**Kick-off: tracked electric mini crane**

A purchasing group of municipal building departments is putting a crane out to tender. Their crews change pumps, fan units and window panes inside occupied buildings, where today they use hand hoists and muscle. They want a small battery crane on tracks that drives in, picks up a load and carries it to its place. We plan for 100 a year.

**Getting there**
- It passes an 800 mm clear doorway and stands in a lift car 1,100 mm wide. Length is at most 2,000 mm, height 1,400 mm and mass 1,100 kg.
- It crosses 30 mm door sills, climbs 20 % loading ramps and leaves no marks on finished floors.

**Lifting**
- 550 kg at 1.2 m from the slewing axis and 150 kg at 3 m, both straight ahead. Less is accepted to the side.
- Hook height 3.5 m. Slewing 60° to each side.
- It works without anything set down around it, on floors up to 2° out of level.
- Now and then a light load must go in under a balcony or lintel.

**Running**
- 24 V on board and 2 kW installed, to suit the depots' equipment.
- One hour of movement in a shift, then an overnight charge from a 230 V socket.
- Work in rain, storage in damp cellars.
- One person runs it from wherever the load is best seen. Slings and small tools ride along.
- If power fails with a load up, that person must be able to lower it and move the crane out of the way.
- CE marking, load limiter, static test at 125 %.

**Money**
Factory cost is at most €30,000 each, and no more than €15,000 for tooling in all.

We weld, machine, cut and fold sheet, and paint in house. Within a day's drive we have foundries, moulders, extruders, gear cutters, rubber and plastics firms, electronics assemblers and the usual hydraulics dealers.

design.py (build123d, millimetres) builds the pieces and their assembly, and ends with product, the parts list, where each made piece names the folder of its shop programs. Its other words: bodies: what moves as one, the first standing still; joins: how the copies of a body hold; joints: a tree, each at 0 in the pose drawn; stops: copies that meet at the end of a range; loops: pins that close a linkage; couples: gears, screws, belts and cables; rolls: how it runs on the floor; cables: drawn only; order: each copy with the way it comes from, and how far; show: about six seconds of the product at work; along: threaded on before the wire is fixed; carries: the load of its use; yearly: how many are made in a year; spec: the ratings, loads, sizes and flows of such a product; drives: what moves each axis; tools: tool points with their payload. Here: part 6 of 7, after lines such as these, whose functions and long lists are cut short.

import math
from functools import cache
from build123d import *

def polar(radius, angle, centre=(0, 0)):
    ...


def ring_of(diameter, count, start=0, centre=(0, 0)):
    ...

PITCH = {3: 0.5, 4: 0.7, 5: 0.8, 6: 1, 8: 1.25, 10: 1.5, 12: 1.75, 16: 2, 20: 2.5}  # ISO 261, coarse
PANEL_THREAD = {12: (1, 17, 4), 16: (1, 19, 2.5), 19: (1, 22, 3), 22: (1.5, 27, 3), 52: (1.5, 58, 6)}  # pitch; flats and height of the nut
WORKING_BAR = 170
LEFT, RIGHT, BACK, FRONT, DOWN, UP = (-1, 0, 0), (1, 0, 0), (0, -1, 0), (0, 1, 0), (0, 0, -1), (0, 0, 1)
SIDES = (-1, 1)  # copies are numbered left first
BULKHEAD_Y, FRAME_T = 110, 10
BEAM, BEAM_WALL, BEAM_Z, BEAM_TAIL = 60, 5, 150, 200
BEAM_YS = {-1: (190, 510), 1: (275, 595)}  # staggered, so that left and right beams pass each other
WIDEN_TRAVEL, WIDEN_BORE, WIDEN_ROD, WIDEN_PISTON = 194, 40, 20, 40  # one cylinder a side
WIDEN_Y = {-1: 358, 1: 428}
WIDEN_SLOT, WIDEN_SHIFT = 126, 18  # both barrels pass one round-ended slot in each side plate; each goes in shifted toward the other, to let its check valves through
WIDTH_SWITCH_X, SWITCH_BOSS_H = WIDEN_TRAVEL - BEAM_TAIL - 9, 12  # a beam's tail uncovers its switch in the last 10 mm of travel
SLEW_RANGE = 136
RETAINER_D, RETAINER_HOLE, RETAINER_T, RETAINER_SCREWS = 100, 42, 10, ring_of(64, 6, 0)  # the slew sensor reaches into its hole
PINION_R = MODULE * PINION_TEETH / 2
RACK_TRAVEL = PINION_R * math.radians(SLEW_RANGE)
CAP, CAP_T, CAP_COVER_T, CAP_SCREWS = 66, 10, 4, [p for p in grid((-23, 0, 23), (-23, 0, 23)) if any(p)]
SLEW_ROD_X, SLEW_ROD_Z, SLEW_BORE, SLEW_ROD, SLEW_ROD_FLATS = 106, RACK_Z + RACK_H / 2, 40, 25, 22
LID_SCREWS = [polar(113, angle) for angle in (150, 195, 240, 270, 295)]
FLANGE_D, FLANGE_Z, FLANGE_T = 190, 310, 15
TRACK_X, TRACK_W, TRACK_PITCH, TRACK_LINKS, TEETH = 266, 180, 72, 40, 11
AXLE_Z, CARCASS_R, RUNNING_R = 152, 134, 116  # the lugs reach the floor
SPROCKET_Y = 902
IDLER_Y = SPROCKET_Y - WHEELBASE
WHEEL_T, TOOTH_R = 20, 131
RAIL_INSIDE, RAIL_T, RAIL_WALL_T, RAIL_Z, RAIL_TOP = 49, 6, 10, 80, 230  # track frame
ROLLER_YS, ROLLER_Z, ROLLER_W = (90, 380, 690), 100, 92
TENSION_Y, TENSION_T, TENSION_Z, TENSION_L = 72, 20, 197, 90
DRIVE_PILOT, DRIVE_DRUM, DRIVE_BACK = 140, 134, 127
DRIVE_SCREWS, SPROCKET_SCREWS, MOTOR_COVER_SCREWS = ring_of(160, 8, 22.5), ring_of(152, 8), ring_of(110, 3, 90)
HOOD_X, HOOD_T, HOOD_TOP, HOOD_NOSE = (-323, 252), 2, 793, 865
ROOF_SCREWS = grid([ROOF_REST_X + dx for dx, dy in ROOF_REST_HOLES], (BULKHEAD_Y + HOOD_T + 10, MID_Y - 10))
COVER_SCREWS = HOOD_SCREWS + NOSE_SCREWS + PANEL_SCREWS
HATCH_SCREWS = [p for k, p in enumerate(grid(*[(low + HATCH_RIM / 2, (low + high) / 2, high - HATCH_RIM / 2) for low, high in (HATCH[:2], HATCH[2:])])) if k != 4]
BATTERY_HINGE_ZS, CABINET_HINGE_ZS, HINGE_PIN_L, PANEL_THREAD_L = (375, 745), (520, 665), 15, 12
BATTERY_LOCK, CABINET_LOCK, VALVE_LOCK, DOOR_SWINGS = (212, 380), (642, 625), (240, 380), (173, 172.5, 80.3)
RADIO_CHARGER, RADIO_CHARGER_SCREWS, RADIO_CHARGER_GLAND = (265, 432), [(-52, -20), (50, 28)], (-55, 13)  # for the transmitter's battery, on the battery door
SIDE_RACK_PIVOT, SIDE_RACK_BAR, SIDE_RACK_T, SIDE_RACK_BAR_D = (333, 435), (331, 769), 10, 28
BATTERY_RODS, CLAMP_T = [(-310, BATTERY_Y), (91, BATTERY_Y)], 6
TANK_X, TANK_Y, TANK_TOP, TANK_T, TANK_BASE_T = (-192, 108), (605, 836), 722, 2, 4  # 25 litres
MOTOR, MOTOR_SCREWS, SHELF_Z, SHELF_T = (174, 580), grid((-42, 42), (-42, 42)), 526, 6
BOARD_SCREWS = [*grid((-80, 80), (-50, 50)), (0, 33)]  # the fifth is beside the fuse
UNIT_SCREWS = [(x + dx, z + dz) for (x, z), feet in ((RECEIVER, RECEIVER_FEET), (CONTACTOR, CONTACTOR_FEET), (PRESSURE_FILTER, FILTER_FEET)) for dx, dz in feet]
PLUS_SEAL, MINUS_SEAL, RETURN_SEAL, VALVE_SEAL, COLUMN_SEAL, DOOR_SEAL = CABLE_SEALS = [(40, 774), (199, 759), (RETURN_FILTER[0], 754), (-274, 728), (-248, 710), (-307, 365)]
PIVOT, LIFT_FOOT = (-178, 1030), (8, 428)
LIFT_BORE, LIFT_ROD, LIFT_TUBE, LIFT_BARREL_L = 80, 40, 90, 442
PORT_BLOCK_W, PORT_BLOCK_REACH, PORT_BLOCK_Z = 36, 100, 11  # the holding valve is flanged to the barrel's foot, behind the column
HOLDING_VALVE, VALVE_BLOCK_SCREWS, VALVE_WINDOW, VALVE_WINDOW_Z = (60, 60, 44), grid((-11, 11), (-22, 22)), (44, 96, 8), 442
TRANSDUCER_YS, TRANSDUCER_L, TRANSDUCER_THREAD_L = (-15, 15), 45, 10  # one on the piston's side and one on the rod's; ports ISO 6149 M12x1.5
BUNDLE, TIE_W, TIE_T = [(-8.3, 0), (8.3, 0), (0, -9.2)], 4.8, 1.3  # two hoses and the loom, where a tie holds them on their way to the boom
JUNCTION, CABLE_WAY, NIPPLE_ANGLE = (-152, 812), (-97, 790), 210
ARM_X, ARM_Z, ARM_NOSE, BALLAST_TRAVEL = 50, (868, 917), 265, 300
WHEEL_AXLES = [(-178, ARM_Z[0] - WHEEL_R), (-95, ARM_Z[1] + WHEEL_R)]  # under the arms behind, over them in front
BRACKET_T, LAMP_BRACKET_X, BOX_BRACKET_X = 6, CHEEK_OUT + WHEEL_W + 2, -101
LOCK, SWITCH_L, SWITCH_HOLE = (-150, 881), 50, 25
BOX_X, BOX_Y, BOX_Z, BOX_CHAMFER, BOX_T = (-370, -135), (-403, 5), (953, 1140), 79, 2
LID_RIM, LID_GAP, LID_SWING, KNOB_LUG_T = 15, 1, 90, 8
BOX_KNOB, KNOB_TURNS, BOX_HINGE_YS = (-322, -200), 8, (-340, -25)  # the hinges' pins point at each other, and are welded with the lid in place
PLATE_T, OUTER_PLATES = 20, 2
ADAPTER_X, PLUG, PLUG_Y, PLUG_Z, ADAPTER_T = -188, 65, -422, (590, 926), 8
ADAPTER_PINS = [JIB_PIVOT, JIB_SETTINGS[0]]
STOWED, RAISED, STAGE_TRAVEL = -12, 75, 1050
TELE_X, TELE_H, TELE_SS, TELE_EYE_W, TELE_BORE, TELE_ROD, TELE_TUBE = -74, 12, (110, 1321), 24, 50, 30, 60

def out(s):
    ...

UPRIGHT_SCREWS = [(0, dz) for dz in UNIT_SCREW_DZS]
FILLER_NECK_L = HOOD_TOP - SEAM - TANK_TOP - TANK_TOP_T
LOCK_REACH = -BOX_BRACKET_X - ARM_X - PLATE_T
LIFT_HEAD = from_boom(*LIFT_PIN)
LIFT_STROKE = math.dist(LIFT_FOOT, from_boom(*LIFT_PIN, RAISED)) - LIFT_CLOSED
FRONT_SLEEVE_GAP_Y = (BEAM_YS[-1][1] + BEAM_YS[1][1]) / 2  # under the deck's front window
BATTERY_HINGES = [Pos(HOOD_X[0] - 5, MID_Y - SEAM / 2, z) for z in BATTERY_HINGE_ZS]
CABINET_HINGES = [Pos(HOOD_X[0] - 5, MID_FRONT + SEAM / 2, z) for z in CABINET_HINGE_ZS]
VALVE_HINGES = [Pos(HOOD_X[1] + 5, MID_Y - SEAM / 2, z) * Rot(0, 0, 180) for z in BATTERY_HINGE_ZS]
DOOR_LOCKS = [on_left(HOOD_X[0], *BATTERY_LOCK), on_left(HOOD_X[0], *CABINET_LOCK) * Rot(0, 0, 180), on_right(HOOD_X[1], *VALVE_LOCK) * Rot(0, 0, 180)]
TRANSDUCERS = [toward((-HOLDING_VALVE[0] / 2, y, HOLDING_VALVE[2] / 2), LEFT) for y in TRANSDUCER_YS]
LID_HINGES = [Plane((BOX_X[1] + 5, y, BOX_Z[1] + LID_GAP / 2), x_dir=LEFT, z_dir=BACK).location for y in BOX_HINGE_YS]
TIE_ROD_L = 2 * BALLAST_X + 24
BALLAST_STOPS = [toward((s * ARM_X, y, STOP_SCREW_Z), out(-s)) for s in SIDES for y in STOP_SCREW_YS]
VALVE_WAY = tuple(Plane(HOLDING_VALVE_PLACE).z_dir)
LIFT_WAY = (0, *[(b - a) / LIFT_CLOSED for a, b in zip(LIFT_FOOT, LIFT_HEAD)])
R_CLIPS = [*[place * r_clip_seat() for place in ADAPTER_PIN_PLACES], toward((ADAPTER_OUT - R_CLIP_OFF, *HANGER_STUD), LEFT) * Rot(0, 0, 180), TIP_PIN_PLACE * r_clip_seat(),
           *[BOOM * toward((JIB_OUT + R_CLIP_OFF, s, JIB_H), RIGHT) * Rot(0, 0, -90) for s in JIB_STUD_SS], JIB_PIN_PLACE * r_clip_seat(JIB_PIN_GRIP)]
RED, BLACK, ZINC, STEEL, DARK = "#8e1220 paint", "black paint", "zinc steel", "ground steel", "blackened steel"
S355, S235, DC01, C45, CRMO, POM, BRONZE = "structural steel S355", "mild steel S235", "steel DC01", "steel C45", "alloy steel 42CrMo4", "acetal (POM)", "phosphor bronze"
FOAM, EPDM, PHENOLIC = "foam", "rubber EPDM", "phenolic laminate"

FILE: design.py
def made(material, finish, *names):
    return {name: {"folder": name.lower().replace(" ", "_"), "material": material, "finish": finish} for name in names}


def standard(designation, *names, **more):
    return {name: {"bought": designation, **more} for name in names}


def unit(name, finish, grams, material="steel", **more):
    return {"bought": name, "finish": finish, "material": material, "grams": grams, **more}


def thread(size, start, way, depth, male=False, pitch=None):
    return {"male": male, "d": size, "pitch": pitch or PITCH[size], "from": list(start), "to": [p + depth * w for p, w in zip(start, way)]}


def panel_nut(size, grams):
    pitch, flats, height = PANEL_THREAD[size]
    return unit(f"panel nut M{size}x{pitch}, {flats} across flats", "nickel", grams, "brass", threads=[thread(size, (0, 0, 0), UP, height, pitch=pitch)])


def all_of(name, count):
    return [f"{name}-{k + 1}" for k in range(count)]


def share(name, count, k):
    """The k-th set of so many copies."""
    return [f"{name}-{k * count + j + 1}" for j in range(count)]


def first(*names):
    return [f"{name}-1" for name in names]


def joined(how, copy, *others):
    return [[copy, other, how] for other in others]


def put(copies, way=None, travel=40, **more):
    step = {"put": [copies] if isinstance(copies, str) else list(copies), **more}
    return {**step, "from": list(way), "travel": travel} if way else step


def group(name, *steps):
    return {"group": name, "steps": list(steps)}


def hinge(name, on, moves, at, axis, **more):
    return {"name": name, "type": "hinge", "on": on, "moves": moves, "at": list(at), "axis": list(axis), **more}


def slide(name, on, moves, at, axis, travel, **more):
    return {"name": name, "type": "slide", "on": on, "moves": moves, "at": list(at), "axis": list(axis), "range": list(travel), **more}


# A drive's "brake" is the holding valve of a cylinder, or the spring brake of a track drive
def pull(piston, rod=0):
    """Newtons that a cylinder gives at the working pressure."""
    return math.pi / 4 * (piston ** 2 - rod ** 2) * WORKING_BAR / 10


pieces, bodies, joins, joints, couples, stops, drives, order = {}, {"chassis": []}, [], [], [], [], [], []

# Chassis and slew drive
WIDEN_CYLINDER = f"hydraulic cylinder {WIDEN_BORE}/{WIDEN_ROD} x {WIDEN_TRAVEL}, eye ends for 16 mm pins, check valves, 180 bar"
SLEW_CYLINDER = f"hydraulic cylinder {SLEW_BORE}/{SLEW_ROD} x {RACK_TRAVEL:.0f}, front flange, holding valves, 180 bar"
pieces |= made(S355, RED, "Bulkhead", "Hull side", "Sleeve", "Sleeve collar", "Switch boss", "Hull lug", "Deck", "Slew pot", "Pot floor", "Pot cover", "Bearing tube", "Drum floor", "Slew drum", "Drum ring",
               "Slew lid", "Rack tube", "Rack cap", "Rack cap cover", "Slew cylinder mount")
pieces |= made(S235, RED, "Belly plate") | made(DC01, ZINC, "Bearing shim", "Rack shim") | made(S355, ZINC, "Bearing retainer") | made(CRMO, RED, "King post") | made(CRMO, STEEL, "Slew rack", "Slew pinion") | made(CRMO, ZINC, "Widening pin")
pieces |= made(BRONZE, "bronze", "Rack guide") | made("aluminium 5052-H32", "aluminium", "Type plate")
pieces |= standard("DIN6799 12", "Widening clip") | standard("ISO7380 M6x10", "Pot screw") | standard("ISO4762 M4x10", "Slew sensor screw") | standard("ISO4017 M8x20", "Slew lid bolt")
pieces |= standard("ISO7380 M5x12", "Rack cap screw") | standard("ISO7380 M3x6", "Type plate screw") | standard("ISO7380 M4x12", "Rack guide screw") | standard("ISO4017 M8x25", "Slew cylinder screw")
pieces |= standard("ISO10642 M8x25", "Retainer screw") | standard("ISO4762 M5x25", "Grease block screw") | standard("ISO7089 M8", "Slew cylinder washer")
pieces |= {
    "Widening barrel": unit(WIDEN_CYLINDER, BLACK, 3000),
    "Widening rod": unit(WIDEN_CYLINDER, "chrome", 1300),
    "Slew barrel": unit(SLEW_CYLINDER, BLACK, 3200),
    "Slew rod": unit(SLEW_CYLINDER, "chrome", 1400, threads=[thread(16, (0, 0, 0), DOWN, 20, True)]),
    "Upper cup": unit("taper roller bearing 32019 X, 95 x 145 x 32", STEEL, 480, "bearing steel 100Cr6"),
    "Upper cone": unit("taper roller bearing 32019 X, 95 x 145 x 32", STEEL, 1370, "bearing steel 100Cr6"),
    "Lower cup": unit("taper roller bearing 32018 X, 90 x 140 x 32", STEEL, 460, "bearing steel 100Cr6"),
    "Lower cone": unit("taper roller bearing 32018 X, 90 x 140 x 32", STEEL, 1240, "bearing steel 100Cr6"),
    "V ring": unit("V-ring seal V-130L", "black rubber", 12, "rubber NBR"),
    "Pinion key": unit("parallel key DIN 6885 A 25 x 14 x 56", STEEL, 139),
    "Slew sensor": unit("contactless rotation sensor, two channels, 24 V, CAN", "black plastic", 50, "PA6-GF30", threads=[thread(4, (x, 0, 0), UP, 8) for x in (-24, 24)]),
    "Slew magnet": unit("position magnet in an M10 screw, for the rotation sensor", "aluminium", 8, "aluminium 6061-T6", threads=[thread(10, (0, 0, 0), DOWN, 9, True)]),
    "Grease block": unit("grease manifold, two ways", ZINC, 180, threads=[thread(6, (9, -16, dz * 0.6), FRONT, 8) for dz in (-16, 16)]),
    "Grease nipple": unit("grease nipple M6, DIN 71412 A", ZINC, 3, threads=[thread(6, (0, 0, 0), DOWN, 5, True)]),
    "Width switch": unit("inductive proximity switch M12x1, 24 V, 4 mm, flush, normally closed", "nickel", 26, "brass C360", threads=[thread(12, (0, 0, 0), UP, SWITCH_L - 5, True, 1)]),
    "Width switch nut": panel_nut(12, 4),
}
pieces["Sleeve nipple"] = pieces["Grease nipple"]
pieces["Switch boss"]["threads"] = [thread(12, (0, 0, 0), UP, SWITCH_BOSS_H, pitch=1)]
pieces["Deck"]["threads"] = [thread(8, (x, y, 0), UP, FRAME_T) for x, y in BATTERY_RODS]
bodies["slew rack"] = first("Slew rack", "Slew rod")
bodies["column"] = first("King post", "V ring", "Pinion key", "Slew pinion", "Upper cone", "Lower cone", "Bearing shim", "Bearing retainer", "Slew magnet") + all_of("Retainer screw", len(RETAINER_SCREWS))
joins += joined("weld", "Bulkhead-1", *all_of("Hull side", 2), *first("Belly plate", "Deck", "Slew pot", "Drum floor", "Slew drum", "Drum ring", "Rack tube"))
for hull in all_of("Hull side", 2):
    joins += joined("weld", hull, "Belly plate-1", "Deck-1", *all_of("Sleeve", 4))
for k, sleeve in enumerate(all_of("Sleeve", 4), 1):
    joins += joined("weld", sleeve, f"Sleeve collar-{k}", f"Switch boss-{k}")
joins += joined("weld", "Hull side-2", *share("Hull lug", 2, 0)) + joined("weld", "Hull side-1", *share("Hull lug", 2, 1))
joins += joined("weld", "Pot floor-1", "Bearing tube-1", "Slew pot-1") + joined("weld", "Drum floor-1", "Bearing tube-1", "Slew pot-1", "Slew drum-1", "Rack tube-1")
joins += joined("weld", "Slew drum-1", "Drum ring-1") + joined("weld", "Rack tube-1", "Rack cap-1", "Slew cylinder mount-1", "Drum ring-1")
joins += joined("press", "King post-1", *first("V ring", "Upper cone", "Lower cone")) + joined("press", "Bearing tube-1", "Upper cup-1", "Lower cup-1")
joints += [hinge("slew", "chassis", "column", (0, 0, FLANGE_Z), UP, range=[-SLEW_RANGE / 2, SLEW_RANGE / 2], after={"luff": 30}),
           slide("slew rack", "chassis", "slew rack", (SLEW_ROD_X, 0, SLEW_ROD_Z), FRONT, (-RACK_TRAVEL / 2, RACK_TRAVEL / 2))]
couples += [{"follows": "slew rack", "drive": "slew", "ratio": math.radians(PINION_R), "between": first("Slew rack", "Slew pinion")}]
drives += [{"joint": "slew", "by": first("Slew barrel", "Slew rod"), "rated": round(0.9 * pull(SLEW_BORE, SLEW_ROD) * PINION_R / 1000, -1), "peak": round(pull(SLEW_BORE, SLEW_ROD) * PINION_R / 1000, -1), "speed": 10, "brake": True}]
order += [
    put("Belly plate-1"), put(all_of("Hull side", 2), UP, 40), put(all_of("Sleeve", 4), RIGHT, 360),
    put(share("Sleeve collar", 2, 0), LEFT), put(share("Sleeve collar", 2, 1), RIGHT), put(all_of("Switch boss", 4), UP),
    put(share("Hull lug", 2, 0), RIGHT, 90), put(share("Hull lug", 2, 1), LEFT, 90), put("Bulkhead-1", BACK),
    group("slew housing", put("Pot floor-1"), put("Bearing tube-1", UP), put("Drum floor-1", UP), put("Slew pot-1", BACK, 220), put("Slew drum-1", UP)),
    put("@slew housing", BACK), put("Rack tube-1", BACK, 490), put("Drum ring-1", UP), put("Rack cap-1", BACK), put("Slew cylinder mount-1", FRONT), put("Deck-1", UP),
    put("Battery tray-1", UP), put("Middle frame-1", UP), put("Cabinet-1", FRONT), put("Cabinet end-1", FRONT), put("Cabinet frame-1", LEFT), put("Roof ledge-1", FRONT), put("Roof rest-2", BACK), put("Switch bracket-1", BACK),
    put(all_of("Battery hinge pin", 2) + all_of("Cabinet hinge pin", 2), LEFT), put(all_of("Valve hinge pin", 2), RIGHT), put("Type plate-1", BACK), put(all_of("Type plate screw", 4), BACK, 15),
    *[put(f"Width switch-{k}", path=[[0, 0, 25], [0, FRONT_SLEEVE_GAP_Y - y, 0], [0, 0, 130]]) for k, y in enumerate(BEAM_YS[-1] + BEAM_YS[1], 1)],
    *[put(f"Width switch nut-{k}", path=[[0, 0, 40], [0, FRONT_SLEEVE_GAP_Y - y, 0], [0, 0, 100]]) for k, y in enumerate(BEAM_YS[-1] + BEAM_YS[1], 1)],
    put(share("Sleeve nipple", 4, 0), DOWN, 15), put(share("Sleeve nipple", 4, 1), UP, 15),
    put("Upper cup-1", UP, 130), put("Lower cup-1", DOWN, 80),
    put("Rack shim-1", path=[[0, 370, 0], [100, 0, 0]]), put("Rack guide-1", path=[[0, 370, 0], [100, 0, 0]]), put(all_of("Rack guide screw", 2), RIGHT, 20),
    put("Slew rack-1", path=[[0, 385, 0], [140, 0, 0]]),
    put(first("Slew barrel", "Slew rod"), path=[[0, 150, 0], [140, 0, 0]]), put(all_of("Slew cylinder washer", 4), FRONT, 15), put(all_of("Slew cylinder screw", 4), FRONT, 35),
    group("king post", put("King post-1"), put("Pinion key-1", RIGHT), put("V ring-1", DOWN, 220), put("Slew lid-1", DOWN, 220), put("Slew pinion-1", DOWN, 215), put("Upper cone-1", DOWN, 155)),
    put("@king post", UP, 240), put(all_of("Slew lid bolt", len(LID_SCREWS)), UP, 30),
    put("Lower cone-1", DOWN, 80), put("Bearing shim-1", DOWN, 50), put("Bearing retainer-1", DOWN, 50), put("Slew magnet-1", DOWN, 40), put(all_of("Retainer screw", len(RETAINER_SCREWS)), DOWN, 60),
    group("pot cover", put("Pot cover-1"), put("Slew sensor-1", UP), put(all_of("Slew sensor screw", 2), DOWN, 20)),
    put("@pot cover", DOWN), put(all_of("Pot screw", 4), DOWN, 20),
    put("Rack cap cover-1", BACK), put(all_of("Rack cap screw", len(CAP_SCREWS)), BACK, 20),
    put("Grease block-1", RIGHT), put(all_of("Grease block screw", 2), RIGHT, 35), put(all_of("Grease nipple", 2), BACK, 15),
]
for k, s in enumerate(SIDES):
    order += [put([f"Widening barrel-{k + 1}", f"Widening rod-{k + 1}"], path=[[0, -s * WIDEN_SHIFT, 0], [s * 380, 0, 0]]), put(f"Widening pin-{2 * k + 1}", UP, 85), put(f"Widening clip-{2 * k + 1}", BACK, 20)]

# Tracks
FINAL_DRIVE = "hydraulic track drive: motor, spring brake and planetary gearbox, 400 N m at 170 bar"
pieces |= made(S355, BLACK, "Left track wall", "Right track wall", "Rail doubler", "Beam", "Track lug", "Tension plate", "Fork shelf", "Motor guard") | made(S235, BLACK, "Left track rail", "Right track rail")
pieces |= made("wear steel 450 HB", BLACK, "Sprocket") | made(S355, ZINC, "Idler", "Idler hub", "Fork cheek", "Inner fork cheek", "Fork bridge", "Motor cover", "Axle spacer") | made(C45, ZINC, "Track roller", "Roller axle", "Idler axle")
pieces |= standard("BEARING 6204", "Wheel bearing inner", "Wheel bearing outer") | standard("ISO7089 M12", "Axle washer") | standard("ISO4017 M12x30", "Axle bolt") | standard("ISO4017 M10x25", "Fork bolt")
pieces |= standard(f"ISO4017 M16x{TENSION_L}", "Tension bolt") | standard("ISO4035 M16", "Tension nut") | standard("ISO4762 M10x25", "Drive screw") | standard("ISO7380 M8x12", "Motor cover screw")
pieces |= standard("ISO4762 M8x35", "Sprocket screw") | standard("ISO4762 M8x30", "Idler screw") | standard("ISO7089 M10", "Fork washer")
pieces |= {
    "Rubber track": unit(f"rubber track {TRACK_W} x {TRACK_PITCH} x {TRACK_LINKS}, non-marking, steel cores", "#a9aaa6 rubber", 27000, "rubber NR"),
    "Drive case": unit(FINAL_DRIVE, BLACK, 10000, threads=[thread(10, (x, y, -RAIL_INSIDE), UP, 16) for x, y in DRIVE_SCREWS] + [thread(8, (x, y, -DRIVE_BACK), UP, 14) for x, y in MOTOR_COVER_SCREWS]),
    "Drive drum": unit(FINAL_DRIVE, BLACK, 7000, threads=[thread(8, (x, y, -WHEEL_T / 2), DOWN, 16) for x, y in SPROCKET_SCREWS]),
}
pieces["Tension plate"]["threads"] = [thread(16, (0, TENSION_Z, 0), UP, TENSION_T)]


def wheel_steps(wheel, axle, n, s):
    """Bearings, axle and spacers go into wheel number n."""
    rings = [[f"Wheel bearing inner-{2 * n + j}", f"Wheel bearing outer-{2 * n + j}"] for j in (1, 2)]
    return [put(wheel), put(rings[0], out(-s)), put(axle, out(s), 110), put(rings[1], out(s)), put(f"Axle spacer-{2 * n + 1}", out(-s), 20), put(f"Axle spacer-{2 * n + 2}", out(s), 20)]


def axle_bolt_steps(n, s):
    return [put(f"{name}-{2 * n + j}", out(s * way)) for j, way in zip((1, 2), SIDES) for name in ("Axle washer", "Axle bolt")]


for k, (s, hand) in enumerate(zip(SIDES, ("left", "right"))):
    frame, x, n = f"{hand} track", s * TRACK_X, k + 1
    wall, rail, belt = f"{hand.title()} track wall-1", f"{hand.title()} track rail-1", f"Rubber track-{n}"
    bodies[frame] = [wall, rail, f"Widening pin-{2 * n}", f"Widening clip-{2 * n}"]
    for name, count in {"Rubber track": 1, "Rail doubler": 1, "Beam": 2, "Track lug": 2, "Tension plate": 1, "Tension bolt": 1, "Tension nut": 1, "Motor guard": 1, "Drive case": 1, "Drive screw": 8, "Motor cover": 1,
                        "Motor cover screw": 3, "Roller axle": 3, "Idler axle": 1, "Wheel bearing inner": 8, "Axle spacer": 8, "Axle washer": 8, "Axle bolt": 8, "Fork cheek": 1, "Inner fork cheek": 1,
                        "Fork shelf": 1, "Fork bridge": 1, "Fork washer": 2, "Fork bolt": 2, "Widening rod": 1}.items():
        bodies[frame] += share(name, count, k)
    bodies[f"{hand} sprocket"] = [f"Drive drum-{n}", f"Sprocket-{n}", *share("Sprocket screw", 8, k)]
    bodies[f"{hand} idler"] = [f"Idler-{n}", f"Idler hub-{n}", *share("Idler screw", 4, k), *share("Wheel bearing outer", 2, 4 * k + 3)]
    joins += joined("weld", wall, rail, *share("Beam", 2, k), *share("Track lug", 2, k), f"Tension plate-{n}", f"Fork shelf-{n}", f"Motor guard-{n}")
    joins += joined("weld", rail, f"Rail doubler-{n}", f"Tension plate-{n}", f"Fork shelf-{n}")
    joins += joined("weld", f"Fork bridge-{n}", f"Fork cheek-{n}", f"Inner fork cheek-{n}") + joined("press", f"Idler hub-{n}", *share("Wheel bearing outer", 2, 4 * k + 3))
    joints += [slide(f"{hand} widening", "chassis", frame, (x, WIDEN_Y[s], BEAM_Z), out(s), (0, WIDEN_TRAVEL)),
               hinge(f"{hand} drive", frame, f"{hand} sprocket", (x, SPROCKET_Y, AXLE_Z), LEFT), hinge(f"{hand} idler", frame, f"{hand} idler", (x, IDLER_Y, AXLE_Z), LEFT)]
    couples += [{"follows": f"{hand} idler", "drive": f"{hand} drive", "between": [f"Sprocket-{n}", f"Idler-{n}"], "belt": belt}]
    steps = [group(f"{hand} frame", put(wall), put(share("Beam", 2, k), out(-s), 130), put(f"Tension plate-{n}", out(s)), put(f"Fork shelf-{n}", out(s)), put(rail, out(s), 120), put(f"Rail doubler-{n}", out(s)),
                   put(share("Track lug", 2, k), out(-s), 60), put(f"Motor guard-{n}", out(-s), 80)),
             put(f"@{hand} frame"), put(f"Tension nut-{n}", DOWN, 150), put(f"Tension bolt-{n}", FRONT, 70)]
    for j, y in enumerate(ROLLER_YS):
        roller, wheel = f"{hand} roller {j + 1}", f"Track roller-{3 * k + j + 1}"
        bodies[roller] = [wheel, *share("Wheel bearing outer", 2, 4 * k + j)]
        joins += joined("press", *bodies[roller])
        joints += [hinge(roller, frame, roller, (x, y, ROLLER_Z), LEFT)]
        couples += [{"follows": roller, "drive": f"{hand} drive", "between": [f"Sprocket-{n}", wheel], "belt": belt}]
        steps += [group(roller, *wheel_steps(wheel, f"Roller axle-{3 * k + j + 1}", 4 * k + j, s)), put(f"@{roller}", DOWN, 110), *axle_bolt_steps(4 * k + j, s)]
    steps += [group(f"{hand} idler", *wheel_steps(f"Idler hub-{n}", f"Idler axle-{n}", 4 * k + 3, s), put(f"Idler-{n}", out(s), 70), put(share("Idler screw", 4, k), out(s))),
              group(f"{hand} fork", put(f"Fork bridge-{n}"), put(f"Inner fork cheek-{n}", out(-s)), put(f"Fork cheek-{n}", out(s)), put(f"@{hand} idler", BACK, 190), *axle_bolt_steps(4 * k + 3, s)),
              put(f"@{hand} fork", BACK, 120), put(share("Fork washer", 2, k), out(-s)), put(share("Fork bolt", 2, k), out(-s)),
              put([f"Drive case-{n}", f"Drive drum-{n}"], out(s), 200), put(share("Drive screw", 8, k), out(-s), 80), put(f"Motor cover-{n}", out(-s)), put(share("Motor cover screw", 3, k), out(-s), 20),
              put(f"Sprocket-{n}", out(s), 100), put(share("Sprocket screw", 8, k), out(s), 70)]
    order += [group(frame, *steps), put(f"@{frame}", out(s), 560), put(f"Widening pin-{2 * n}", path=[[0, 0, 100], [0, -520, 0]]), put(f"Widening clip-{2 * n}", BACK, 20), put(belt, in_place="wound")]  # the endless track is levered over its wheels with the idler slid forward
    drives += [{"joint": f"{hand} drive", "by": [f"Drive case-{n}", f"Drive drum-{n}"], "rated": 400, "peak": 440, "speed": 140, "brake": True},
               {"joint": f"{hand} widening", "by": [f"Widening barrel-{n}", f"Widening rod-{n}"], "rated": round(pull(WIDEN_BORE, WIDEN_ROD), -2), "peak": round(pull(WIDEN_BORE), -2), "speed": 30, "brake": True}]

# Housing, power unit and controls
def back_threads(screws):
    return [thread(6, (x, y, 0), UP, 10) for x, y in screws]


def panel_thread(size):
    return [thread(size, (0, 0, 0), DOWN, PANEL_THREAD_L, True, PANEL_THREAD[size][0])]


LEFT_HINGE = "weld-on hinge 60 x 10, with leaves, left hand"
RIGHT_LEAF_HINGE, LEFT_LEAF_HINGE = (f"lift-off hinge 60 x 10, one leaf to weld and one to screw, {hand} hand" for hand in ("right", "left"))
CAM_LOCK, SEALED_LOCK, ISOLATOR = "quarter-turn cam lock M19, cranked cam", "quarter-turn cam lock M19, IP65, cam for 7.5 mm", "sealed battery isolator switch 24 V 250 A, ignition-protected"
CABLE_ENTRY = "rubber cable entry with a membrane that seals on each cable, IP65, for a 50 mm hole, 2 mm panel"
pieces |= made(DC01, RED, "Rear hood", "Rear roof", "Nose hood", "Nose roof", "Battery door", "Cabinet door", "Cabinet", "Cabinet end", "Roof hatch", "Service panel",
               "Battery roof", "Roof strip", "Valve door", "Switch bracket", "Cabinet frame")
pieces |= made(FOAM, "black rubber", "Door gasket", "Roof seal", "Battery pad") | made(EPDM, "black rubber", "Hatch gasket", "Corner pad") | made(S235, BLACK, "Door doubler")
pieces |= made(S355, RED, "Middle frame") | made(S235, RED, "Motor shelf", "Battery tray", "Hatch frame", "Roof ledge", "Roof rest", "Hinge backing")
pieces |= made(S235, BLACK, "Tank base", "Tank shell", "Tank back", "Tank top", "Suction boss", "Drain boss", "Filler neck", "Side rack bar") | made(S355, ZINC, "Side rack arm", "Battery clamp", "Battery stop") | made("FR4", "green plastic", "Valve driver board")
pieces |= standard("ISO7380 M5x12", "Hood screw", "Tilt sensor screw") | standard("ISO7380 M6x10", "Manual case screw", "Wall screw", "Radio charger screw") | standard("CLINCH M6", "Controller nut")
pieces |= standard("ISO7380 M6x12", "Unit screw", "Charger screw", "Controller screw") | standard("ISO7380 M5x10", "Hatch screw", "Hinge screw", "Roof screw") | standard("ISO7380 M4x6", "Doubler screw")
pieces |= standard("ISO4032 M10", "Buffer nut") | standard("ISO4017 M12x30", "Side rack bar bolt", finish=DARK) | standard("ISO4762 M10x25", "Side rack stop") | standard("ISO4017 M12x40", "Side rack pivot", finish=DARK)
pieces |= standard("ISO7089 M12", "Side rack washer") | standard("ISO7040 M12", "Side rack nut") | standard("ROD M8x370", "Battery rod") | standard("ISO4032 M8", "Battery nut") | standard("ISO7380 M8x16", "Battery stop screw")
pieces |= standard("ISO4762 M8x20", "Valve bank screw") | standard("ISO4762 M8x12", "Tank screw") | standard("ISO4762 M6x16", "Return filter screw") | standard("ISO4762 M8x30", "Pump screw")
pieces |= standard("ISO4762 M6x16", "Shelf screw") | standard("ISO4017 M6x20", "Earth bolt") | standard("ISO4032 M6", "Earth nut") | standard("STANDOFF M3x8", "Board standoff") | standard("ISO7380 M3x6", "Board screw")
pieces |= {
    "Battery hinge pin": unit(RIGHT_LEAF_HINGE, "stainless steel", 28, "stainless steel 304"),
    "Battery hinge eye": unit(RIGHT_LEAF_HINGE, "stainless steel", 39, "stainless steel 304"),
    "Valve hinge pin": unit(LEFT_LEAF_HINGE, "stainless steel", 28, "stainless steel 304"),
    "Valve hinge eye": unit(LEFT_LEAF_HINGE, "stainless steel", 39, "stainless steel 304"),
    "Cabinet hinge pin": unit(LEFT_HINGE, "stainless steel", 28, "stainless steel 304"),
    "Cabinet hinge eye": unit(LEFT_HINGE, "stainless steel", 28, "stainless steel 304"),
    "Door lock": unit(CAM_LOCK, "black plastic", 40, "zinc", threads=panel_thread(19)),
    "Door lock cam": unit(CAM_LOCK, ZINC, 17),
    "Cabinet lock": unit(SEALED_LOCK, "black plastic", 40, "zinc", threads=panel_thread(19)),
    "Cabinet lock cam": unit(SEALED_LOCK, ZINC, 17),
    "Grommet": unit("sealing rubber grommet for a 16 mm hole, 16 x 5, 2 mm panel", "black rubber", 1.9, "rubber", flexible=True),
    "Way grommet": unit(CABLE_ENTRY, "black rubber", 10, "rubber NBR", flexible=True),
    "Top grommet": unit(CABLE_ENTRY, "black rubber", 10, "rubber NBR", flexible=True),
    "Cable seal": unit("rubber grommet with a membrane that seals on 4 to 12 mm, for an 18 mm hole, 18 x 12, 10 mm panel", "black rubber", 3.5, "rubber NBR", flexible=True),
    "Door plug": unit("blanking plug 22 mm", "black plastic", 9, "PA6", threads=panel_thread(22)),
    "Radio charger": unit("charger for the transmitter's battery, 24 V 0.3 A, with gland", "black plastic", 100, "PC", threads=back_threads(RADIO_CHARGER_SCREWS)),
    "Drain plug": unit("screw plug DIN 908 M20x1.5, with sealing ring", ZINC, 40, threads=[thread(20, (0, 0, 0), DOWN, 12, True, 1.5)]),
    "Side rack spring": unit("conical spring 25 x 12.2 x 1.5, drawn up to 1.65 high and 2900 N", DARK, 4.4, "spring steel"),
    "Battery fuse": unit("battery post clamp with 200 A terminal fuse and a 30 A fuse for the charger, insulated", "red plastic", 140, "PA6-GF30 V0"),
    "Door lock nut": panel_nut(19, 4),
    "Gauge nut": panel_nut(52, 38),
    "Switch nut": panel_nut(22, 7),
    "Button nut": panel_nut(16, 2),
    "Gland nut": panel_nut(12, 4),
    "Suction elbow": unit("hose elbow M20x1.5, 13 mm bore, with sealing ring", ZINC, 110, threads=[thread(20, (0, 0, 0), UP, 12, True, 1.5)]),
    "Charge gauge": unit("battery charge gauge 24 V, 52 mm, ten bars", "black plastic", 80, "ABS", threads=panel_thread(52)),
    "Key switch": unit("key switch 22 mm, 24 V 6 A", "black plastic", 70, "PA6", threads=panel_thread(22)),
    "Pilot lamp": unit("signal lamp 22 mm, LED, 24 V, green", "green plastic", 20, "PC", threads=panel_thread(22)),
    "Push button": unit("push button 16 mm, 24 V 3 A", "stainless steel", 20, "stainless steel 304", threads=panel_thread(16)),
    "Emergency stop": unit("mushroom stop button 22 mm, latching, two NC contacts, on its ring", "red plastic", 70, "PA6", threads=panel_thread(22)),
    "Main switch": unit(ISOLATOR, "black plastic", 210, "PA6-GF30", threads=[thread(22, (0, 0, -HOOD_T), UP, PANEL_THREAD_L + HOOD_T, True, 1.5)]),
    "Main switch handle": unit(ISOLATOR, "black plastic", 50, "PA6-GF30", threads=[thread(22, (0, 0, 0), UP, PANEL_THREAD_L + 1, pitch=1.5)]),
    "Mains lead": unit("mains cord set 230 V 10 A with gland and CEE 7/7 plug", "black plastic", 150, "PVC", threads=panel_thread(12)),
    "Aerial": unit("whip aerial 434 MHz", "black plastic", 35, "PA6", threads=panel_thread(12)),
    "Manual case": unit("weatherproof document case", "black plastic", 220, "PP", threads=back_threads(UPRIGHT_SCREWS)),
    "Buffer": unit("rubber stop buffer 50 x 20, M10 stud", "black rubber", 75, "rubber NR", threads=[thread(10, (0, 0, 0), DOWN, 14, True)]),
    "Battery": unit("flooded lead-acid deep-cycle battery 12 V 225 Ah, group 921", "dark grey plastic", 56000, "PP"),
    "Valve bank": unit("proportional valve bank, six sections, 24 V 0.8 A coils with manual overrides, relief valve 170 bar, hand pump 6 cm3", ZINC, 14500),
    "Return filter": unit("tank-top return filter, 25 l/min, 25 micron, with gasket", "aluminium", 650, "aluminium A380"),
    "Filler cap": unit("filler breather cap M20x1.5, with flexible dipstick", "black plastic", 60, "PA6", threads=[thread(20, (0, 0, 0), DOWN, 10, True, 1.5)]),
    "Pump motor": unit("DC pump motor 24 V 2 kW, 2600 rpm, with thermal switch", BLACK, 11000, threads=[thread(8, (x, y, 0), UP, 16) for x, y in MOTOR_SCREWS]),
    "Tandem pump": unit("tandem gear pump, 2 x 2.1 cm3, 170 bar, with a valve that unloads the second stage over 85 bar", "aluminium", 2600, "aluminium 6061-T6"),
    "Pressure filter": unit("pressure filter 250 bar, 20 l/min, 10 micron", "grey paint", 1900),
    "Contactor": unit("sealed DC contactor 24 V 150 A with 125 A strip fuse and 15 A control fuse, fuses and studs under sealed covers", "black plastic", 650, "PBT-GF30 V0"),
    "Radio receiver": unit("radio control receiver 434 MHz, 24 V, CAN, stop relay", "yellow plastic", 600, "PC"),
    "Charger": unit("battery charger 110 to 230 V, 24 V 25 A, sealed, with 10 A mains fuse and thermal cut-out", "aluminium", 2200, "aluminium A380"),
    "Tilt sensor": unit("level sensor, two axes, two channels, 24 V, CAN", "black plastic", 90, "PBT-GF30"),
    "Controller": unit("mobile safety controller 24 V with load limiter, logger and two-channel safety relay 15 A, CAN", "black plastic", 600, "PA6-GF30"),
}
pieces["Suction boss"]["threads"] = pieces["Drain boss"]["threads"] = [thread(20, (0, 0, -TANK_T), UP, 12 + TANK_T, pitch=1.5)]
pieces["Filler neck"]["threads"] = [thread(20, (0, 0, 0), UP, FILLER_NECK_L, pitch=1.5)]
bodies["side rack"] = all_of("Side rack arm", 2) + ["Side rack bar-1"] + all_of("Side rack bar bolt", 2) + all_of("Side rack stop", 4)
joins += joined("weld", "Middle frame-1", *first("Deck", "Cabinet", "Cabinet frame", "Roof ledge", "Switch bracket"), *all_of("Battery hinge pin", 2), *all_of("Cabinet hinge pin", 2), *all_of("Valve hinge pin", 2))
joins += joined("weld", "Cabinet-1", "Cabinet end-1") + joined("weld", "Cabinet frame-1", "Cabinet-1", "Cabinet end-1") + joined("press", "Cabinet-1", *all_of("Board standoff", len(BOARD_SCREWS)), *all_of("Controller nut", 4))
joins += joined("clamp", "Battery fuse-1", "Battery-2") + joined("weld", "Deck-1", "Battery tray-1") + joined("weld", "Nose roof-1", "Nose hood-1", "Hatch frame-1")
joins += joined("weld", "Battery door-1", "Battery roof-1", *share("Hinge backing", 2, 0)) + joined("weld", "Cabinet door-1", *all_of("Cabinet hinge eye", 2))
joins += joined("weld", "Valve door-1", *share("Hinge backing", 2, 1)) + joined("weld", "Rear hood-1", "Roof rest-1") + joined("weld", "Middle frame-1", "Roof rest-2") + joined("weld", "Battery roof-1", "Roof strip-1") + joined("glue", "Nose hood-1", *all_of("Corner pad", 2))
joins += [[*first(soft, seat), "glue"] for soft, seat in (("Door gasket", "Cabinet frame"), ("Roof seal", "Roof ledge"), ("Hatch gasket", "Hatch frame"), ("Battery pad", "Rear hood"))] + joined("glue", "Middle frame-1", "Battery pad-2")
joins += joined("weld", "Tank shell-1", *first("Tank base", "Tank back", "Tank top")) + joined("weld", "Tank back-1", *first("Tank base", "Tank top", "Suction boss"))
joins += joined("weld", "Tank base-1", "Drain boss-1") + joined("weld", "Tank top-1", "Filler neck-1")
joints += [hinge("side rack", "chassis", "side rack", (SIDE_RACK_PIVOT[0], BULKHEAD_Y, SIDE_RACK_PIVOT[1]), FRONT, range=[0, 90], holds_by=first("Side rack washer", "Side rack arm"))]
stops += [{"joint": "side rack", "at": angle, "between": [stop, "Bulkhead-1"]} for angle, stop in zip((0, 90), all_of("Side rack stop", 2))]
bodies["battery door"] = first("Battery door", "Battery roof", "Roof strip", "Door lock", "Door lock nut", "Radio charger") + all_of("Battery hinge eye", 2) + all_of("Radio charger screw", 2)
bodies["cabinet door"] = first("Cabinet door", "Cabinet lock", "Charge gauge", "Gauge nut", "Key switch", "Pilot lamp", "Door plug") + ["Door lock nut-2"] + all_of("Cabinet hinge eye", 2) + all_of("Switch nut", 3)
bodies["valve door"] = ["Valve door-1", "Door lock-2", "Door lock nut-3"] + all_of("Valve hinge eye", 2)
for k, door in enumerate(("battery door", "valve door")):
    bodies[door] += share("Hinge backing", 2, k) + share("Hinge screw", 6, k) + share("Door doubler", 1, k) + share("Doubler screw", 4, k)

for k, (name, hinges, up, turn, barrel, cam, shut, wide_open, more) in enumerate((
        ("battery", BATTERY_HINGES, DOWN, LEFT, "Door lock-1", "Door lock cam-1", "Deck-1", first("Key switch", "Battery door"), {}),
        ("cabinet", CABINET_HINGES, UP, RIGHT, "Cabinet lock-1", "Cabinet lock cam-1", "Door gasket-1", first("Key switch", "Battery door"), {}),
        ("valve", VALVE_HINGES, UP, LEFT, "Door lock-2", "Door lock cam-2", "Deck-1", ["Valve door-1", "Side rack pivot-2"], {"side rack": 90}))):
    door, lock = f"{name} door", f"{name} lock"
    bodies[lock] = [cam]
    joints += [hinge(door, "chassis", door, hinges[0].position, up, range=[0, DOOR_SWINGS[k]], after={lock: 90, **more}, holds_by="hand", lifts_off=True),
               hinge(lock, door, lock, DOOR_LOCKS[k].position, turn, range=[0, 90], holds_by=[barrel, cam])]
    stops += [{"joint": door, "at": 0, "between": [bodies[door][0], shut]}, {"joint": door, "at": DOOR_SWINGS[k], "between": wide_open}]


def rear_door_steps(k, name, *more):
    """The door is let down with its cam behind the rear hood; its eyes then go onto their pins, and are screwed to it."""
    s, door = SIDES[k], f"{name.lower()} door"
    return [group(door, put(f"{name} door-1"), put(share("Hinge backing", 2, k), out(-s)), *more, put(f"Door doubler-{k + 1}", out(-s)), put(share("Doubler screw", 4, k), out(s), 15),
                  put(f"Door lock-{k + 1}", out(s)), put(f"Door lock nut-{2 * k + 1}", out(-s)), put(f"Door lock cam-{k + 1}", out(-s))),
            put(f"@{door}", UP, 540), put(all_of(f"{name} hinge eye", 2), path=[[0, 0, HINGE_PIN_L + 1], [40 * s, 0, 0]]), put(share("Hinge screw", 6, k), out(s), 20)]


order += [
    put(all_of("Cable seal", len(CABLE_SEALS)), BACK, 20),
    put("Earth bolt-1", FRONT), put("Earth nut-1", BACK, 20), put("Way grommet-1", DOWN, 15), put("Top grommet-1", UP, 15), put(all_of("Grommet", 2), FRONT, 15), put("Main switch-1", LEFT, 20),
    put("Charger-1", BACK), put(all_of("Charger screw", 2), BACK, 25), put("Tilt sensor-1", LEFT, 90), put(all_of("Tilt sensor screw", 2), UP, 20),
    put(all_of("Controller nut", 4), RIGHT, 15), put(all_of("Board standoff", len(BOARD_SCREWS)), RIGHT, 15), put("Door gasket-1", LEFT, 20), put("Roof seal-1", UP, 20),
    put("Controller-1", LEFT, 130), put(all_of("Controller screw", 4), LEFT, 130), put("Valve driver board-1", LEFT, 120), put(all_of("Board screw", len(BOARD_SCREWS)), LEFT, 120),
    put(first("Radio receiver", "Contactor"), FRONT), put("Pressure filter-1", path=[[0, 0, 10], [0, 40, 0]]), put(all_of("Unit screw", len(UNIT_SCREWS)), FRONT, 25),
    group("power pack", put("Motor shelf-1"), put("Pump motor-1", UP), put("Tandem pump-1", DOWN), put(all_of("Pump screw", 4), DOWN, 140)),
    put("@power pack", FRONT), put(all_of("Shelf screw", 4), BACK, 25),
    group("tank", put("Tank back-1"), put("Suction boss-1", BACK), put("Tank shell-1", FRONT), put("Tank base-1", DOWN), put("Drain boss-1", DOWN), put("Tank top-1", UP), put("Filler neck-1", UP),
          put("Return filter-1", UP, 160), put(all_of("Return filter screw", 2), UP, 25), put("Drain plug-1", DOWN, 20), put("Suction elbow-1", BACK)),
    put("@tank", path=[[0, 0, 20], [0, 300, 0]]), put(all_of("Tank screw", 4), UP, 20), put("Valve bank-1", UP), put(all_of("Valve bank screw", 4), UP, 30),
    group("rear hood", put("Rear hood-1"), put("Roof rest-1", FRONT), put("Battery pad-1", FRONT), put("Mains lead-1", RIGHT), put("Gland nut-1", LEFT), put("Earth bolt-2", BACK), put("Earth nut-2", FRONT, 20)),
    put("@rear hood", UP, 520), put(all_of("Wall screw", 2), path=[[0, 40, 0], [0, 0, 400]]),
    put("Battery pad-2", BACK), put("Battery-1", UP, 500), put("Battery-2", UP, 500), put("Battery stop-1", path=[[0, 14, 0], [0, 0, 20]]), put("Battery stop-2", UP, 20), put(all_of("Battery stop screw", 2), UP, 25),
    put(all_of("Battery rod", 2), UP, 30), put("Battery clamp-1", UP, 50), put(all_of("Battery nut", 2), UP, 25), put("Battery fuse-1", UP),
    *rear_door_steps(1, "Valve"), put("Rear roof-1", UP), put(all_of("Roof screw", len(ROOF_SCREWS)), UP, 20), put("Main switch handle-1", RIGHT),
    *rear_door_steps(0, "Battery", put("Battery roof-1", UP), put("Roof strip-1", UP), put("Radio charger-1", LEFT), put(all_of("Radio charger screw", 2), RIGHT, 20)),
    group("cabinet door", put("Cabinet door-1"), put(all_of("Cabinet hinge eye", 2), LEFT), put(first("Cabinet lock", "Charge gauge", "Key switch", "Pilot lamp", "Door plug"), LEFT, 60),
          put(["Door lock nut-2", "Gauge nut-1", *all_of("Switch nut", 3)], RIGHT, 60), put("Cabinet lock cam-1", RIGHT)),
    put("@cabinet door", path=[[0, 0, HINGE_PIN_L + 1], [0, 6, 0], [-80, 0, 0]]),
    group("nose hood", put("Nose hood-1"), put("Nose roof-1", UP), put("Hatch frame-1", DOWN), put(all_of("Corner pad", 2), FRONT), put(first("Emergency stop", "Aerial"), UP, 60), put(["Switch nut-4", "Gland nut-2"], DOWN, 50),
          put(all_of("Push button", 2), LEFT), put(all_of("Button nut", 2), RIGHT), put(all_of("Buffer", 3), FRONT), put(all_of("Buffer nut", 3), BACK, 20),
          put("Manual case-1", RIGHT), put(all_of("Manual case screw", 2), LEFT, 20)), put("@nose hood", FRONT, 400),
    put("Hatch gasket-1", UP, 20), put("Roof hatch-1", UP, 20), put(all_of("Hatch screw", len(HATCH_SCREWS)), UP, 15), put("Filler cap-1", UP, 140), put("Service panel-1", LEFT),
    *[put(f"Hood screw-{k + 1}", out(s), 20) for k, (s, y) in enumerate(COVER_SCREWS)],
    put("Side rack washer-1", BACK), put("Side rack washer-2", FRONT), put("Side rack arm-1", BACK), put("Side rack arm-2", FRONT), put("Side rack bar-1", RIGHT, 60),
    put(["Side rack pivot-1", "Side rack bar bolt-1", *share("Side rack stop", 2, 0)], BACK, 45), put(["Side rack pivot-2", "Side rack bar bolt-2", *share("Side rack stop", 2, 1)], FRONT, 45),
    put("Side rack spring-1", FRONT, 25), put("Side rack spring-2", BACK, 25), put("Side rack nut-1", FRONT, 25), put("Side rack nut-2", BACK, 25),
]

# Column, storage box and ballast
LIFT_CYLINDER = f"hydraulic cylinder {LIFT_BORE}/{LIFT_ROD} x {LIFT_STROKE:.0f}, bushed ends for 25 mm pins, port block for a flanged holding valve, 210 bar"
NEEDLE_ROLLERS = "needle roller bearing NA6904-2RS with inner ring, sealed on both sides and greased for life, 20 x 37 x 30"
SIGNAL_TOWER, PLUNGER, LID_HINGE = "signal tower 70 mm, 24 V, red light and sounder", "index plunger M16x1.5, long body, 10 mm pin, 12 mm travel, sprung", "weld-on hinge 40 x 10, with leaves"
pieces |= made(S355, RED, "Column foot", "Left column cheek", "Right column cheek", "Foot boss", "Column back", "Column front", "Pivot tube", "Arm plate", "Adapter plug", "Adapter cheek", "Adapter doubler", "Column doubler", "Brake tube")
pieces |= made(S235, RED, "Adapter back", "Centre plate", "Middle plate", "Gauge plate", "Gauge shim", "Outer plate", "Lid stop", "Knob lug", "Knob sleeve") | made(DC01, RED, "Box wall", "Box back", "Box floor", "Box lid", "Lid rim", "Lid back") | made(S235, BLACK, "Ballast handle")
pieces |= made(S235, ZINC, "Lamp bracket") | made(S355, ZINC, "Pin keeper", "Box bracket", "Hanger", "Hanger stud", "Hanger collar", "Bracket spacer") | made(CRMO, ZINC, "Ballast wheel", "Lift foot pin", "Wheel axle", "Lock pin")
pieces |= made("wear steel 450 HB", "steel", "Arm rail") | made(PHENOLIC, "brown plastic", "Brake pad") | made("spring steel", ZINC, "Brake spring") | made(EPDM, "black rubber", "Stop buffer")
pieces |= standard("ISO4762 M12x30", "Flange bolt") | standard("ISO4762 M6x55", "Holding valve screw") | standard("ISO4017 M6x35", "Column clamp bolt") | standard("ISO4017 M10x20", "Pin bolt")
pieces |= standard("ISO4017 M8x12", "Keeper bolt") | standard("ISO4017 M12x25", "Bracket bolt") | standard("ISO7380 M5x16", "Tower screw") | standard("ISO7380 M8x16", "Box buffer screw")
pieces |= standard("ISO7380 M8x12", "Box inner screw") | standard("ISO4017 M8x16", "Box bolt") | standard(f"ROD M12x{TIE_ROD_L}", "Tie rod") | standard("DIN1587 M12", "Tie nut", finish=DARK)
pieces |= standard("ISO4762 M12x20", "Ballast stop") | standard("ISO7380 M6x12", "Junction box screw") | standard("ISO4035 M16x1.5", "Plunger nut")
pieces |= {
    "Pivot nipple": pieces["Grease nipple"],
    "Pivot bush": unit("wrapped composite bush 25 x 28 x 30", "bronze", 28),
    "Needle bearing inner": unit(NEEDLE_ROLLERS, STEEL, 41, "bearing steel 100Cr6"),
    "Needle bearing outer": unit(NEEDLE_ROLLERS, STEEL, 100, "bearing steel 100Cr6"),
    "Wheel shim": unit("shim ring DIN 988 20 x 28 x 1.5", STEEL, 3.5),
    "Ballast switch nut": panel_nut(12, 4),
    "Holding valve": unit("double load-holding valve 210 bar, flanged, with a gauge port on each side of the piston", ZINC, 1200,
                          threads=[thread(12, place.position, RIGHT, TRANSDUCER_THREAD_L + 2, pitch=1.5) for place in TRANSDUCERS]),
    "Pressure transducer": unit("safety pressure transducer 250 bar, two channels, 24 V, 4-20 mA, PL d, M12x1.5 with O-ring", "stainless steel", 80, "stainless steel 304",
                                threads=[thread(12, (0, 0, 0), DOWN, TRANSDUCER_THREAD_L, True, 1.5)]),
    "Hose clamp": unit("twin hose clamp DIN 3015-3, 16 mm, with cover plate", "black plastic", 50, "PP"),
    "Cable tie": unit(f"cable tie {TIE_W} mm, weatherproof", "black plastic", 1, "PA6", flexible=True),
    "Lift barrel": unit(LIFT_CYLINDER, BLACK, 9400, threads=[thread(6, (x, -PORT_BLOCK_REACH, PORT_BLOCK_Z + z), FRONT, 14) for x, z in VALVE_BLOCK_SCREWS]),
    "Lift rod": unit(LIFT_CYLINDER, "chrome", 5600),
    "Tower base": unit(SIGNAL_TOWER, "light grey plastic", 120, "PC", threads=[thread(5, (x, y, 0), UP, 12) for x, y in ring_of(44, 3)]),
    "Tower light": unit(SIGNAL_TOWER, "red plastic", 80, "PC"),
    "Tower sounder": unit(SIGNAL_TOWER, "light grey plastic", 160, "PC"),
    "Lock body": unit(PLUNGER, ZINC, 50, threads=[thread(16, (0, 0, 0), DOWN, BRACKET_T + LOCK_REACH - 3, True, 1.5)]),
    "Lock plunger": unit(PLUNGER, "black plastic", 55),
    "Ballast switch": unit("inductive proximity switch M12x1, 24 V, 6 mm", "nickel", 26, "brass C360", threads=[thread(12, (0, 0, 0), UP, SWITCH_L - 5, True, 1)]),
    "Star knob": unit("star knob 50, M8x25 stud", "black plastic", 35, "PA6", threads=[thread(8, (0, 0, 0), DOWN, 25, True)]),
    "Box nut": unit("hexagon weld nut DIN 929 M8", RED, 5.3, threads=[thread(8, (0, 0, 0), UP, 6.5)]),
    "Lid hinge pin": unit(f"{LID_HINGE}, right hand", RED, 20),
    "Lid hinge eye": unit(f"{LID_HINGE}, right hand", RED, 16),
    "Rear lid hinge pin": unit(f"{LID_HINGE}, left hand", RED, 20),
    "Rear lid hinge eye": unit(f"{LID_HINGE}, left hand", RED, 16),
    "Box buffer": unit("rubber buffer mount 40 x 28 M8, two tapped holes", "black rubber", 75, "rubber NR", threads=[thread(8, (0, 0, 0), UP, 11), thread(8, (0, 0, 28), DOWN, 11)]),
    "Lifting point": unit("lifting knob M12, 500 kg", ZINC, 280, threads=[thread(12, (0, 0, 0), DOWN, 20, True)]),
    "R clip": unit("R-clip 4 mm, for 16 to 20 mm pin, DIN11024, zinc-plated", ZINC, 17, "spring steel"),
    "Junction box": unit("sensor junction box 24 V, CAN, eight ways, sealed", "black plastic", 160, "PBT-GF30", threads=back_threads(UPRIGHT_SCREWS)),
}
R_CLIP_HOSTS = [*all_of("Lock pin", 2), "Hanger stud-1", "Lock pin-3", *all_of("Jib stud", 2), "Jib pin-1"]
joins += [[clip, host, "snap"] for clip, host in zip(all_of("R clip", len(R_CLIPS)), R_CLIP_HOSTS)]
COLUMN_CHEEKS = first("Left column cheek", "Right column cheek")
bodies["column"] += COLUMN_CHEEKS + first("Column foot", "Column back", "Column front", "Pivot tube", "Pivot nipple", "Junction box", "Lift foot pin", "Pin keeper", "Pin bolt", "Keeper bolt", "Lamp bracket", "Tower base", "Tower light",
                          "Tower sounder", "Box bracket", "Lock body", "Box wall", "Box back", "Box floor", "Knob lug", "Plunger nut", "Box buffer", "Box buffer screw", "Box inner screw",
                          "Lid hinge pin", "Rear lid hinge pin", "Lid stop", "Column doubler", "Brake tube", "Brake spring")
for name, count in {"Flange bolt": 8, "Brake pad": 2, "Cable tie": 2, "Junction box screw": 2, "Foot boss": 2, "Pivot bush": 2, "Hose clamp": 2, "Column clamp bolt": 2, "Wheel axle": 2, "Needle bearing inner": 4, "Wheel shim": 8, "Bracket spacer": 2,
                    "Bracket bolt": 4, "Tower screw": 3, "Ballast switch": 2, "Ballast switch nut": 4, "Box bolt": 2, "Box nut": 2}.items():
    bodies["column"] += all_of(name, count)
bodies |= {"lift barrel": first("Lift barrel", "Holding valve") + all_of("Holding valve screw", 4) + all_of("Pressure transducer", 2), "lift rod": ["Lift rod-1"], "ballast lock": ["Lock plunger-1"], "box knob": ["Star knob-1"],
           "box lid": first("Box lid", "Lid rim", "Lid back", "Knob sleeve", "Lid hinge eye", "Rear lid hinge eye")}
bodies["ballast"] = first("Centre plate", "Ballast handle", "Lifting point", "Hanger", "Hanger stud", "Hanger collar", "Adapter plug", "Adapter back") + ["R clip-3"]
for name, count in {"Middle plate": 2, "Gauge plate": 2, "Gauge shim": 2, "Arm plate": 2, "Outer plate": 4, "Tie rod": 3, "Tie nut": 6, "Ballast stop": 4, "Stop buffer": 4, "Arm rail": 4, "Adapter cheek": 2, "Adapter doubler": 2}.items():
    bodies["ballast"] += all_of(name, count)
for k in (1, 2):
    joins += joined("weld", COLUMN_CHEEKS[k - 1], f"Foot boss-{k}", *first("Column foot", "Column back", "Column front", "Pivot tube", "Brake tube"))
    joins += joined("weld", f"Adapter cheek-{k}", f"Adapter doubler-{k}", "Adapter plug-1", "Adapter back-1") + joined("weld", f"Arm plate-{k}", *share("Arm rail", 2, k - 1))
joins += [[buffer, screw, "press"] for buffer, screw in zip(all_of("Stop buffer", 4), all_of("Ballast stop", 4))]
joins += joined("weld", "Column back-1", "Column foot-1", "Column doubler-1") + joined("press", "Pivot tube-1", *all_of("Pivot bush", 2)) + joined("weld", "Hanger-1", "Hanger stud-1", "Hanger collar-1")
joins += joined("weld", "Box wall-1", *first("Box back", "Box floor", "Knob lug")) + joined("weld", "Box back-1", *first("Box floor", "Lid hinge pin", "Rear lid hinge pin", "Lid stop"), *all_of("Box nut", 2))
joins += joined("weld", "Box lid-1", *first("Lid rim", "Lid back", "Knob sleeve")) + joined("weld", "Lid back-1", *first("Lid hinge eye", "Rear lid hinge eye"))
for k, (y, z) in enumerate(ADAPTER_PINS, 1):  # the lock pins turn freely in their holes
    bodies[f"adapter pin {k}"] = [f"Lock pin-{k}", f"R clip-{k}"]
    joints += [hinge(f"adapter pin {k}", "ballast", f"adapter pin {k}", (ADAPTER_X, y, z), RIGHT, slack=True)]
joints += [hinge("lift cylinder", "column", "lift barrel", (0, *LIFT_FOOT), RIGHT, range=[-2.5, 9.2]),
           slide("lift stroke", "lift barrel", "lift rod", (0, *LIFT_HEAD), LIFT_WAY, (0, LIFT_STROKE)),
           {**hinge("box knob", "column", "box knob", (*BOX_KNOB, BOX_Z[1]), UP, range=[0, KNOB_TURNS * 360], comes_out=True), "type": "screw", "pitch": PITCH[8]},
           hinge("box lid", "column", "box lid", LID_HINGES[0].position, FRONT, range=[0, LID_SWING], after={"box knob": KNOB_TURNS * 360}, holds_by="hand"),
           slide("ballast lock", "column", "ballast lock", (BOX_BRACKET_X, *LOCK), LEFT, (0, 12), holds_by=first("Lock body", "Lock plunger")),
           slide("ballast", "column", "ballast", (0, *LOCK), BACK, (0, BALLAST_TRAVEL), after={"ballast lock": 12}, holds_by=first("Lock plunger", "Arm plate"))]
stops += [{"joint": "ballast", "at": at, "between": [stop, COLUMN_CHEEKS[0]]} for at, stop in zip((0, BALLAST_TRAVEL), all_of("Stop buffer", 2))]
stops += [{"joint": "box lid", "at": 0, "between": first("Knob sleeve", "Knob lug")}, {"joint": "box lid", "at": LID_SWING, "between": first("Lid back", "Lid stop")}]
wheel_groups = []
for k, (s, (y, z)) in enumerate((s, p) for s in SIDES for p in WHEEL_AXLES):
    name = f"ballast wheel {k + 1}"
    bodies[name] = [f"Ballast wheel-{k + 1}", f"Needle bearing outer-{k + 1}"]
    joins += joined("press", *bodies[name])
    joints += [hinge(name, "column", name, (s * (ARM_X + PLATE_T / 2), y, z), RIGHT)]
    couples += [{"follows": name, "drive": "ballast", "between": [f"Arm rail-{k + 1}", bodies[name][0]], "friction": True}]
    wheel_groups += [group(name, put(bodies[name][0]), put([bodies[name][1], f"Needle bearing inner-{k + 1}"], out(-s))),
                     *[put(copy, out(s), 70) for copy in (f"Wheel shim-{2 * k + 1}", f"@{name}", f"Wheel shim-{2 * k + 2}")]]
order += [
    group("column", put("Column back-1"), put(COLUMN_CHEEKS[0], LEFT), put("Column front-1", RIGHT), put(COLUMN_CHEEKS[1], RIGHT), put("Pivot tube-1", RIGHT, 120), put("Column foot-1", DOWN),
          put("Brake tube-1", RIGHT, 110), put("Column doubler-1", BACK),
          put("Foot boss-1", LEFT), put("Foot boss-2", RIGHT), put("Pivot bush-1", LEFT), put("Pivot bush-2", RIGHT), put("Pivot nipple-1", (0, *polar(1, NIPPLE_ANGLE)), 15),
          put("Junction box-1", path=[[0, 25, 0], [0, 0, -92], [0, 220, 0]]), put(all_of("Junction box screw", 2), BACK, 70),
          put(first("Lift barrel", "Lift rod"), FRONT, 180), put("Lift foot pin-1", RIGHT, 135)),
    put("@column", UP), put(all_of("Flange bolt", 8), UP, 35), put("Pin keeper-1", RIGHT), put(first("Pin bolt", "Keeper bolt"), RIGHT, 25),
    put("Holding valve-1", VALVE_WAY), put(all_of("Holding valve screw", 4), VALVE_WAY, 65), put(all_of("Pressure transducer", 2), LEFT, 20),
    put(all_of("Hose clamp", 2), RIGHT), put(all_of("Column clamp bolt", 2), RIGHT, 45),
    put("Brake spring-1", RIGHT, 80), put("Brake pad-1", LEFT), put("Brake pad-2", RIGHT), put(all_of("Wheel axle", 2), LEFT, 140), *wheel_groups, put(all_of("Bracket spacer", 2), LEFT),
]
outfit = [
    put("Lamp bracket-1", RIGHT), put(share("Bracket bolt", 2, 1), RIGHT), put(first("Tower base", "Tower light", "Tower sounder"), RIGHT, 80), put(all_of("Tower screw", 3), DOWN, 20),
    group("box lid", put("Box lid-1"), put("Lid rim-1", DOWN), put("Lid back-1", RIGHT), put("Knob sleeve-1", DOWN), put(first("Lid hinge eye", "Rear lid hinge eye"), RIGHT)),
    group("box", put("Box floor-1"), put("Box wall-1", UP), put("Box back-1", RIGHT), put("Knob lug-1", UP), put("Lid stop-1", RIGHT), put(all_of("Box nut", 2), LEFT, 20),
          put("@box lid", UP), put("Lid hinge pin-1", FRONT), put("Rear lid hinge pin-1", BACK)),
    group("box bracket", put("Box bracket-1"), put("Box buffer-1", LEFT), put("Box buffer screw-1", RIGHT, 25), put(first("Lock body", "Lock plunger"), LEFT, 60), put("Plunger nut-1", RIGHT, 50),
          put(all_of("Ballast switch", 2), LEFT, 50), put(share("Ballast switch nut", 2, 0), RIGHT), put(share("Ballast switch nut", 2, 1), LEFT)), put("@box bracket", LEFT, 80), put(share("Bracket bolt", 2, 0), LEFT),
    put("@box", LEFT, 80), put("Box inner screw-1", LEFT, 20), put(all_of("Box bolt", 2), RIGHT, 25),
    put("Star knob-1", UP),
    group("adapter hanger", put("Hanger-1"), put("Hanger stud-1", LEFT), put("Hanger collar-1", LEFT, 150)),
    *[group(f"arm {k}", put(f"Arm plate-{k}"), put(f"Arm rail-{2 * k - 1}", DOWN, 20), put(f"Arm rail-{2 * k}", UP, 20)) for k in (1, 2)],
    *[group(f"ballast stop {k + 1}", put(f"Ballast stop-{k + 1}"), put(f"Stop buffer-{k + 1}", Plane(place).z_dir, 20)) for k, place in enumerate(BALLAST_STOPS)],
    group("ballast", put("Centre plate-1"), *[put(f"{name}-{k + 1}", out(s)) for k, s in enumerate(SIDES) for name in ("Middle plate", "Gauge plate", "Gauge shim")],
          put("@arm 1", LEFT), put("Ballast handle-1", RIGHT), put("@arm 2", RIGHT),
          *[put(f"Outer plate-{2 * k + j}", out(s)) for k, s in enumerate(SIDES) for j in (1, 2)], put("@adapter hanger", LEFT), put(all_of("Tie rod", 3), RIGHT, 260),
          put(share("Tie nut", 3, 0), LEFT, 25), put(share("Tie nut", 3, 1), RIGHT, 25), put("Lifting point-1", UP, 60), put("@ballast stop 1", RIGHT, 25), put("@ballast stop 3", LEFT, 25)),
    put("@ballast", BACK, 520, aside={"Lock plunger-1": [-12, 0, 0]}), *[put(f"@ballast stop {k}", path=[[-s * 25, 0, 0], [0, 0, -50], [s * 400, 0, 0]]) for k, s in zip((2, 4), SIDES)],
    group("adapter", put("Adapter plug-1"), put("Adapter cheek-1", LEFT), put("Adapter back-1", BACK), put("Adapter cheek-2", RIGHT), put("Adapter doubler-1", LEFT), put("Adapter doubler-2", RIGHT),
          put(all_of("Lock pin", 2), RIGHT, 110), put(all_of("R clip", 2), UP, 50)),
    put("@adapter", LEFT, 130), put("R clip-3", FRONT, 50),
]

# Boom
TELESCOPE_CYLINDER = f"hydraulic cylinder {TELE_BORE}/{TELE_ROD} x {STAGE_TRAVEL}, eye ends for 16 mm pins, holding valve, stroke sensor, 180 bar"
SHACKLE, SWIVEL_HOOK = "dee shackle 2 t, 16 mm screw pin", "swivel hook with latch, grade 80, 1.1 t"
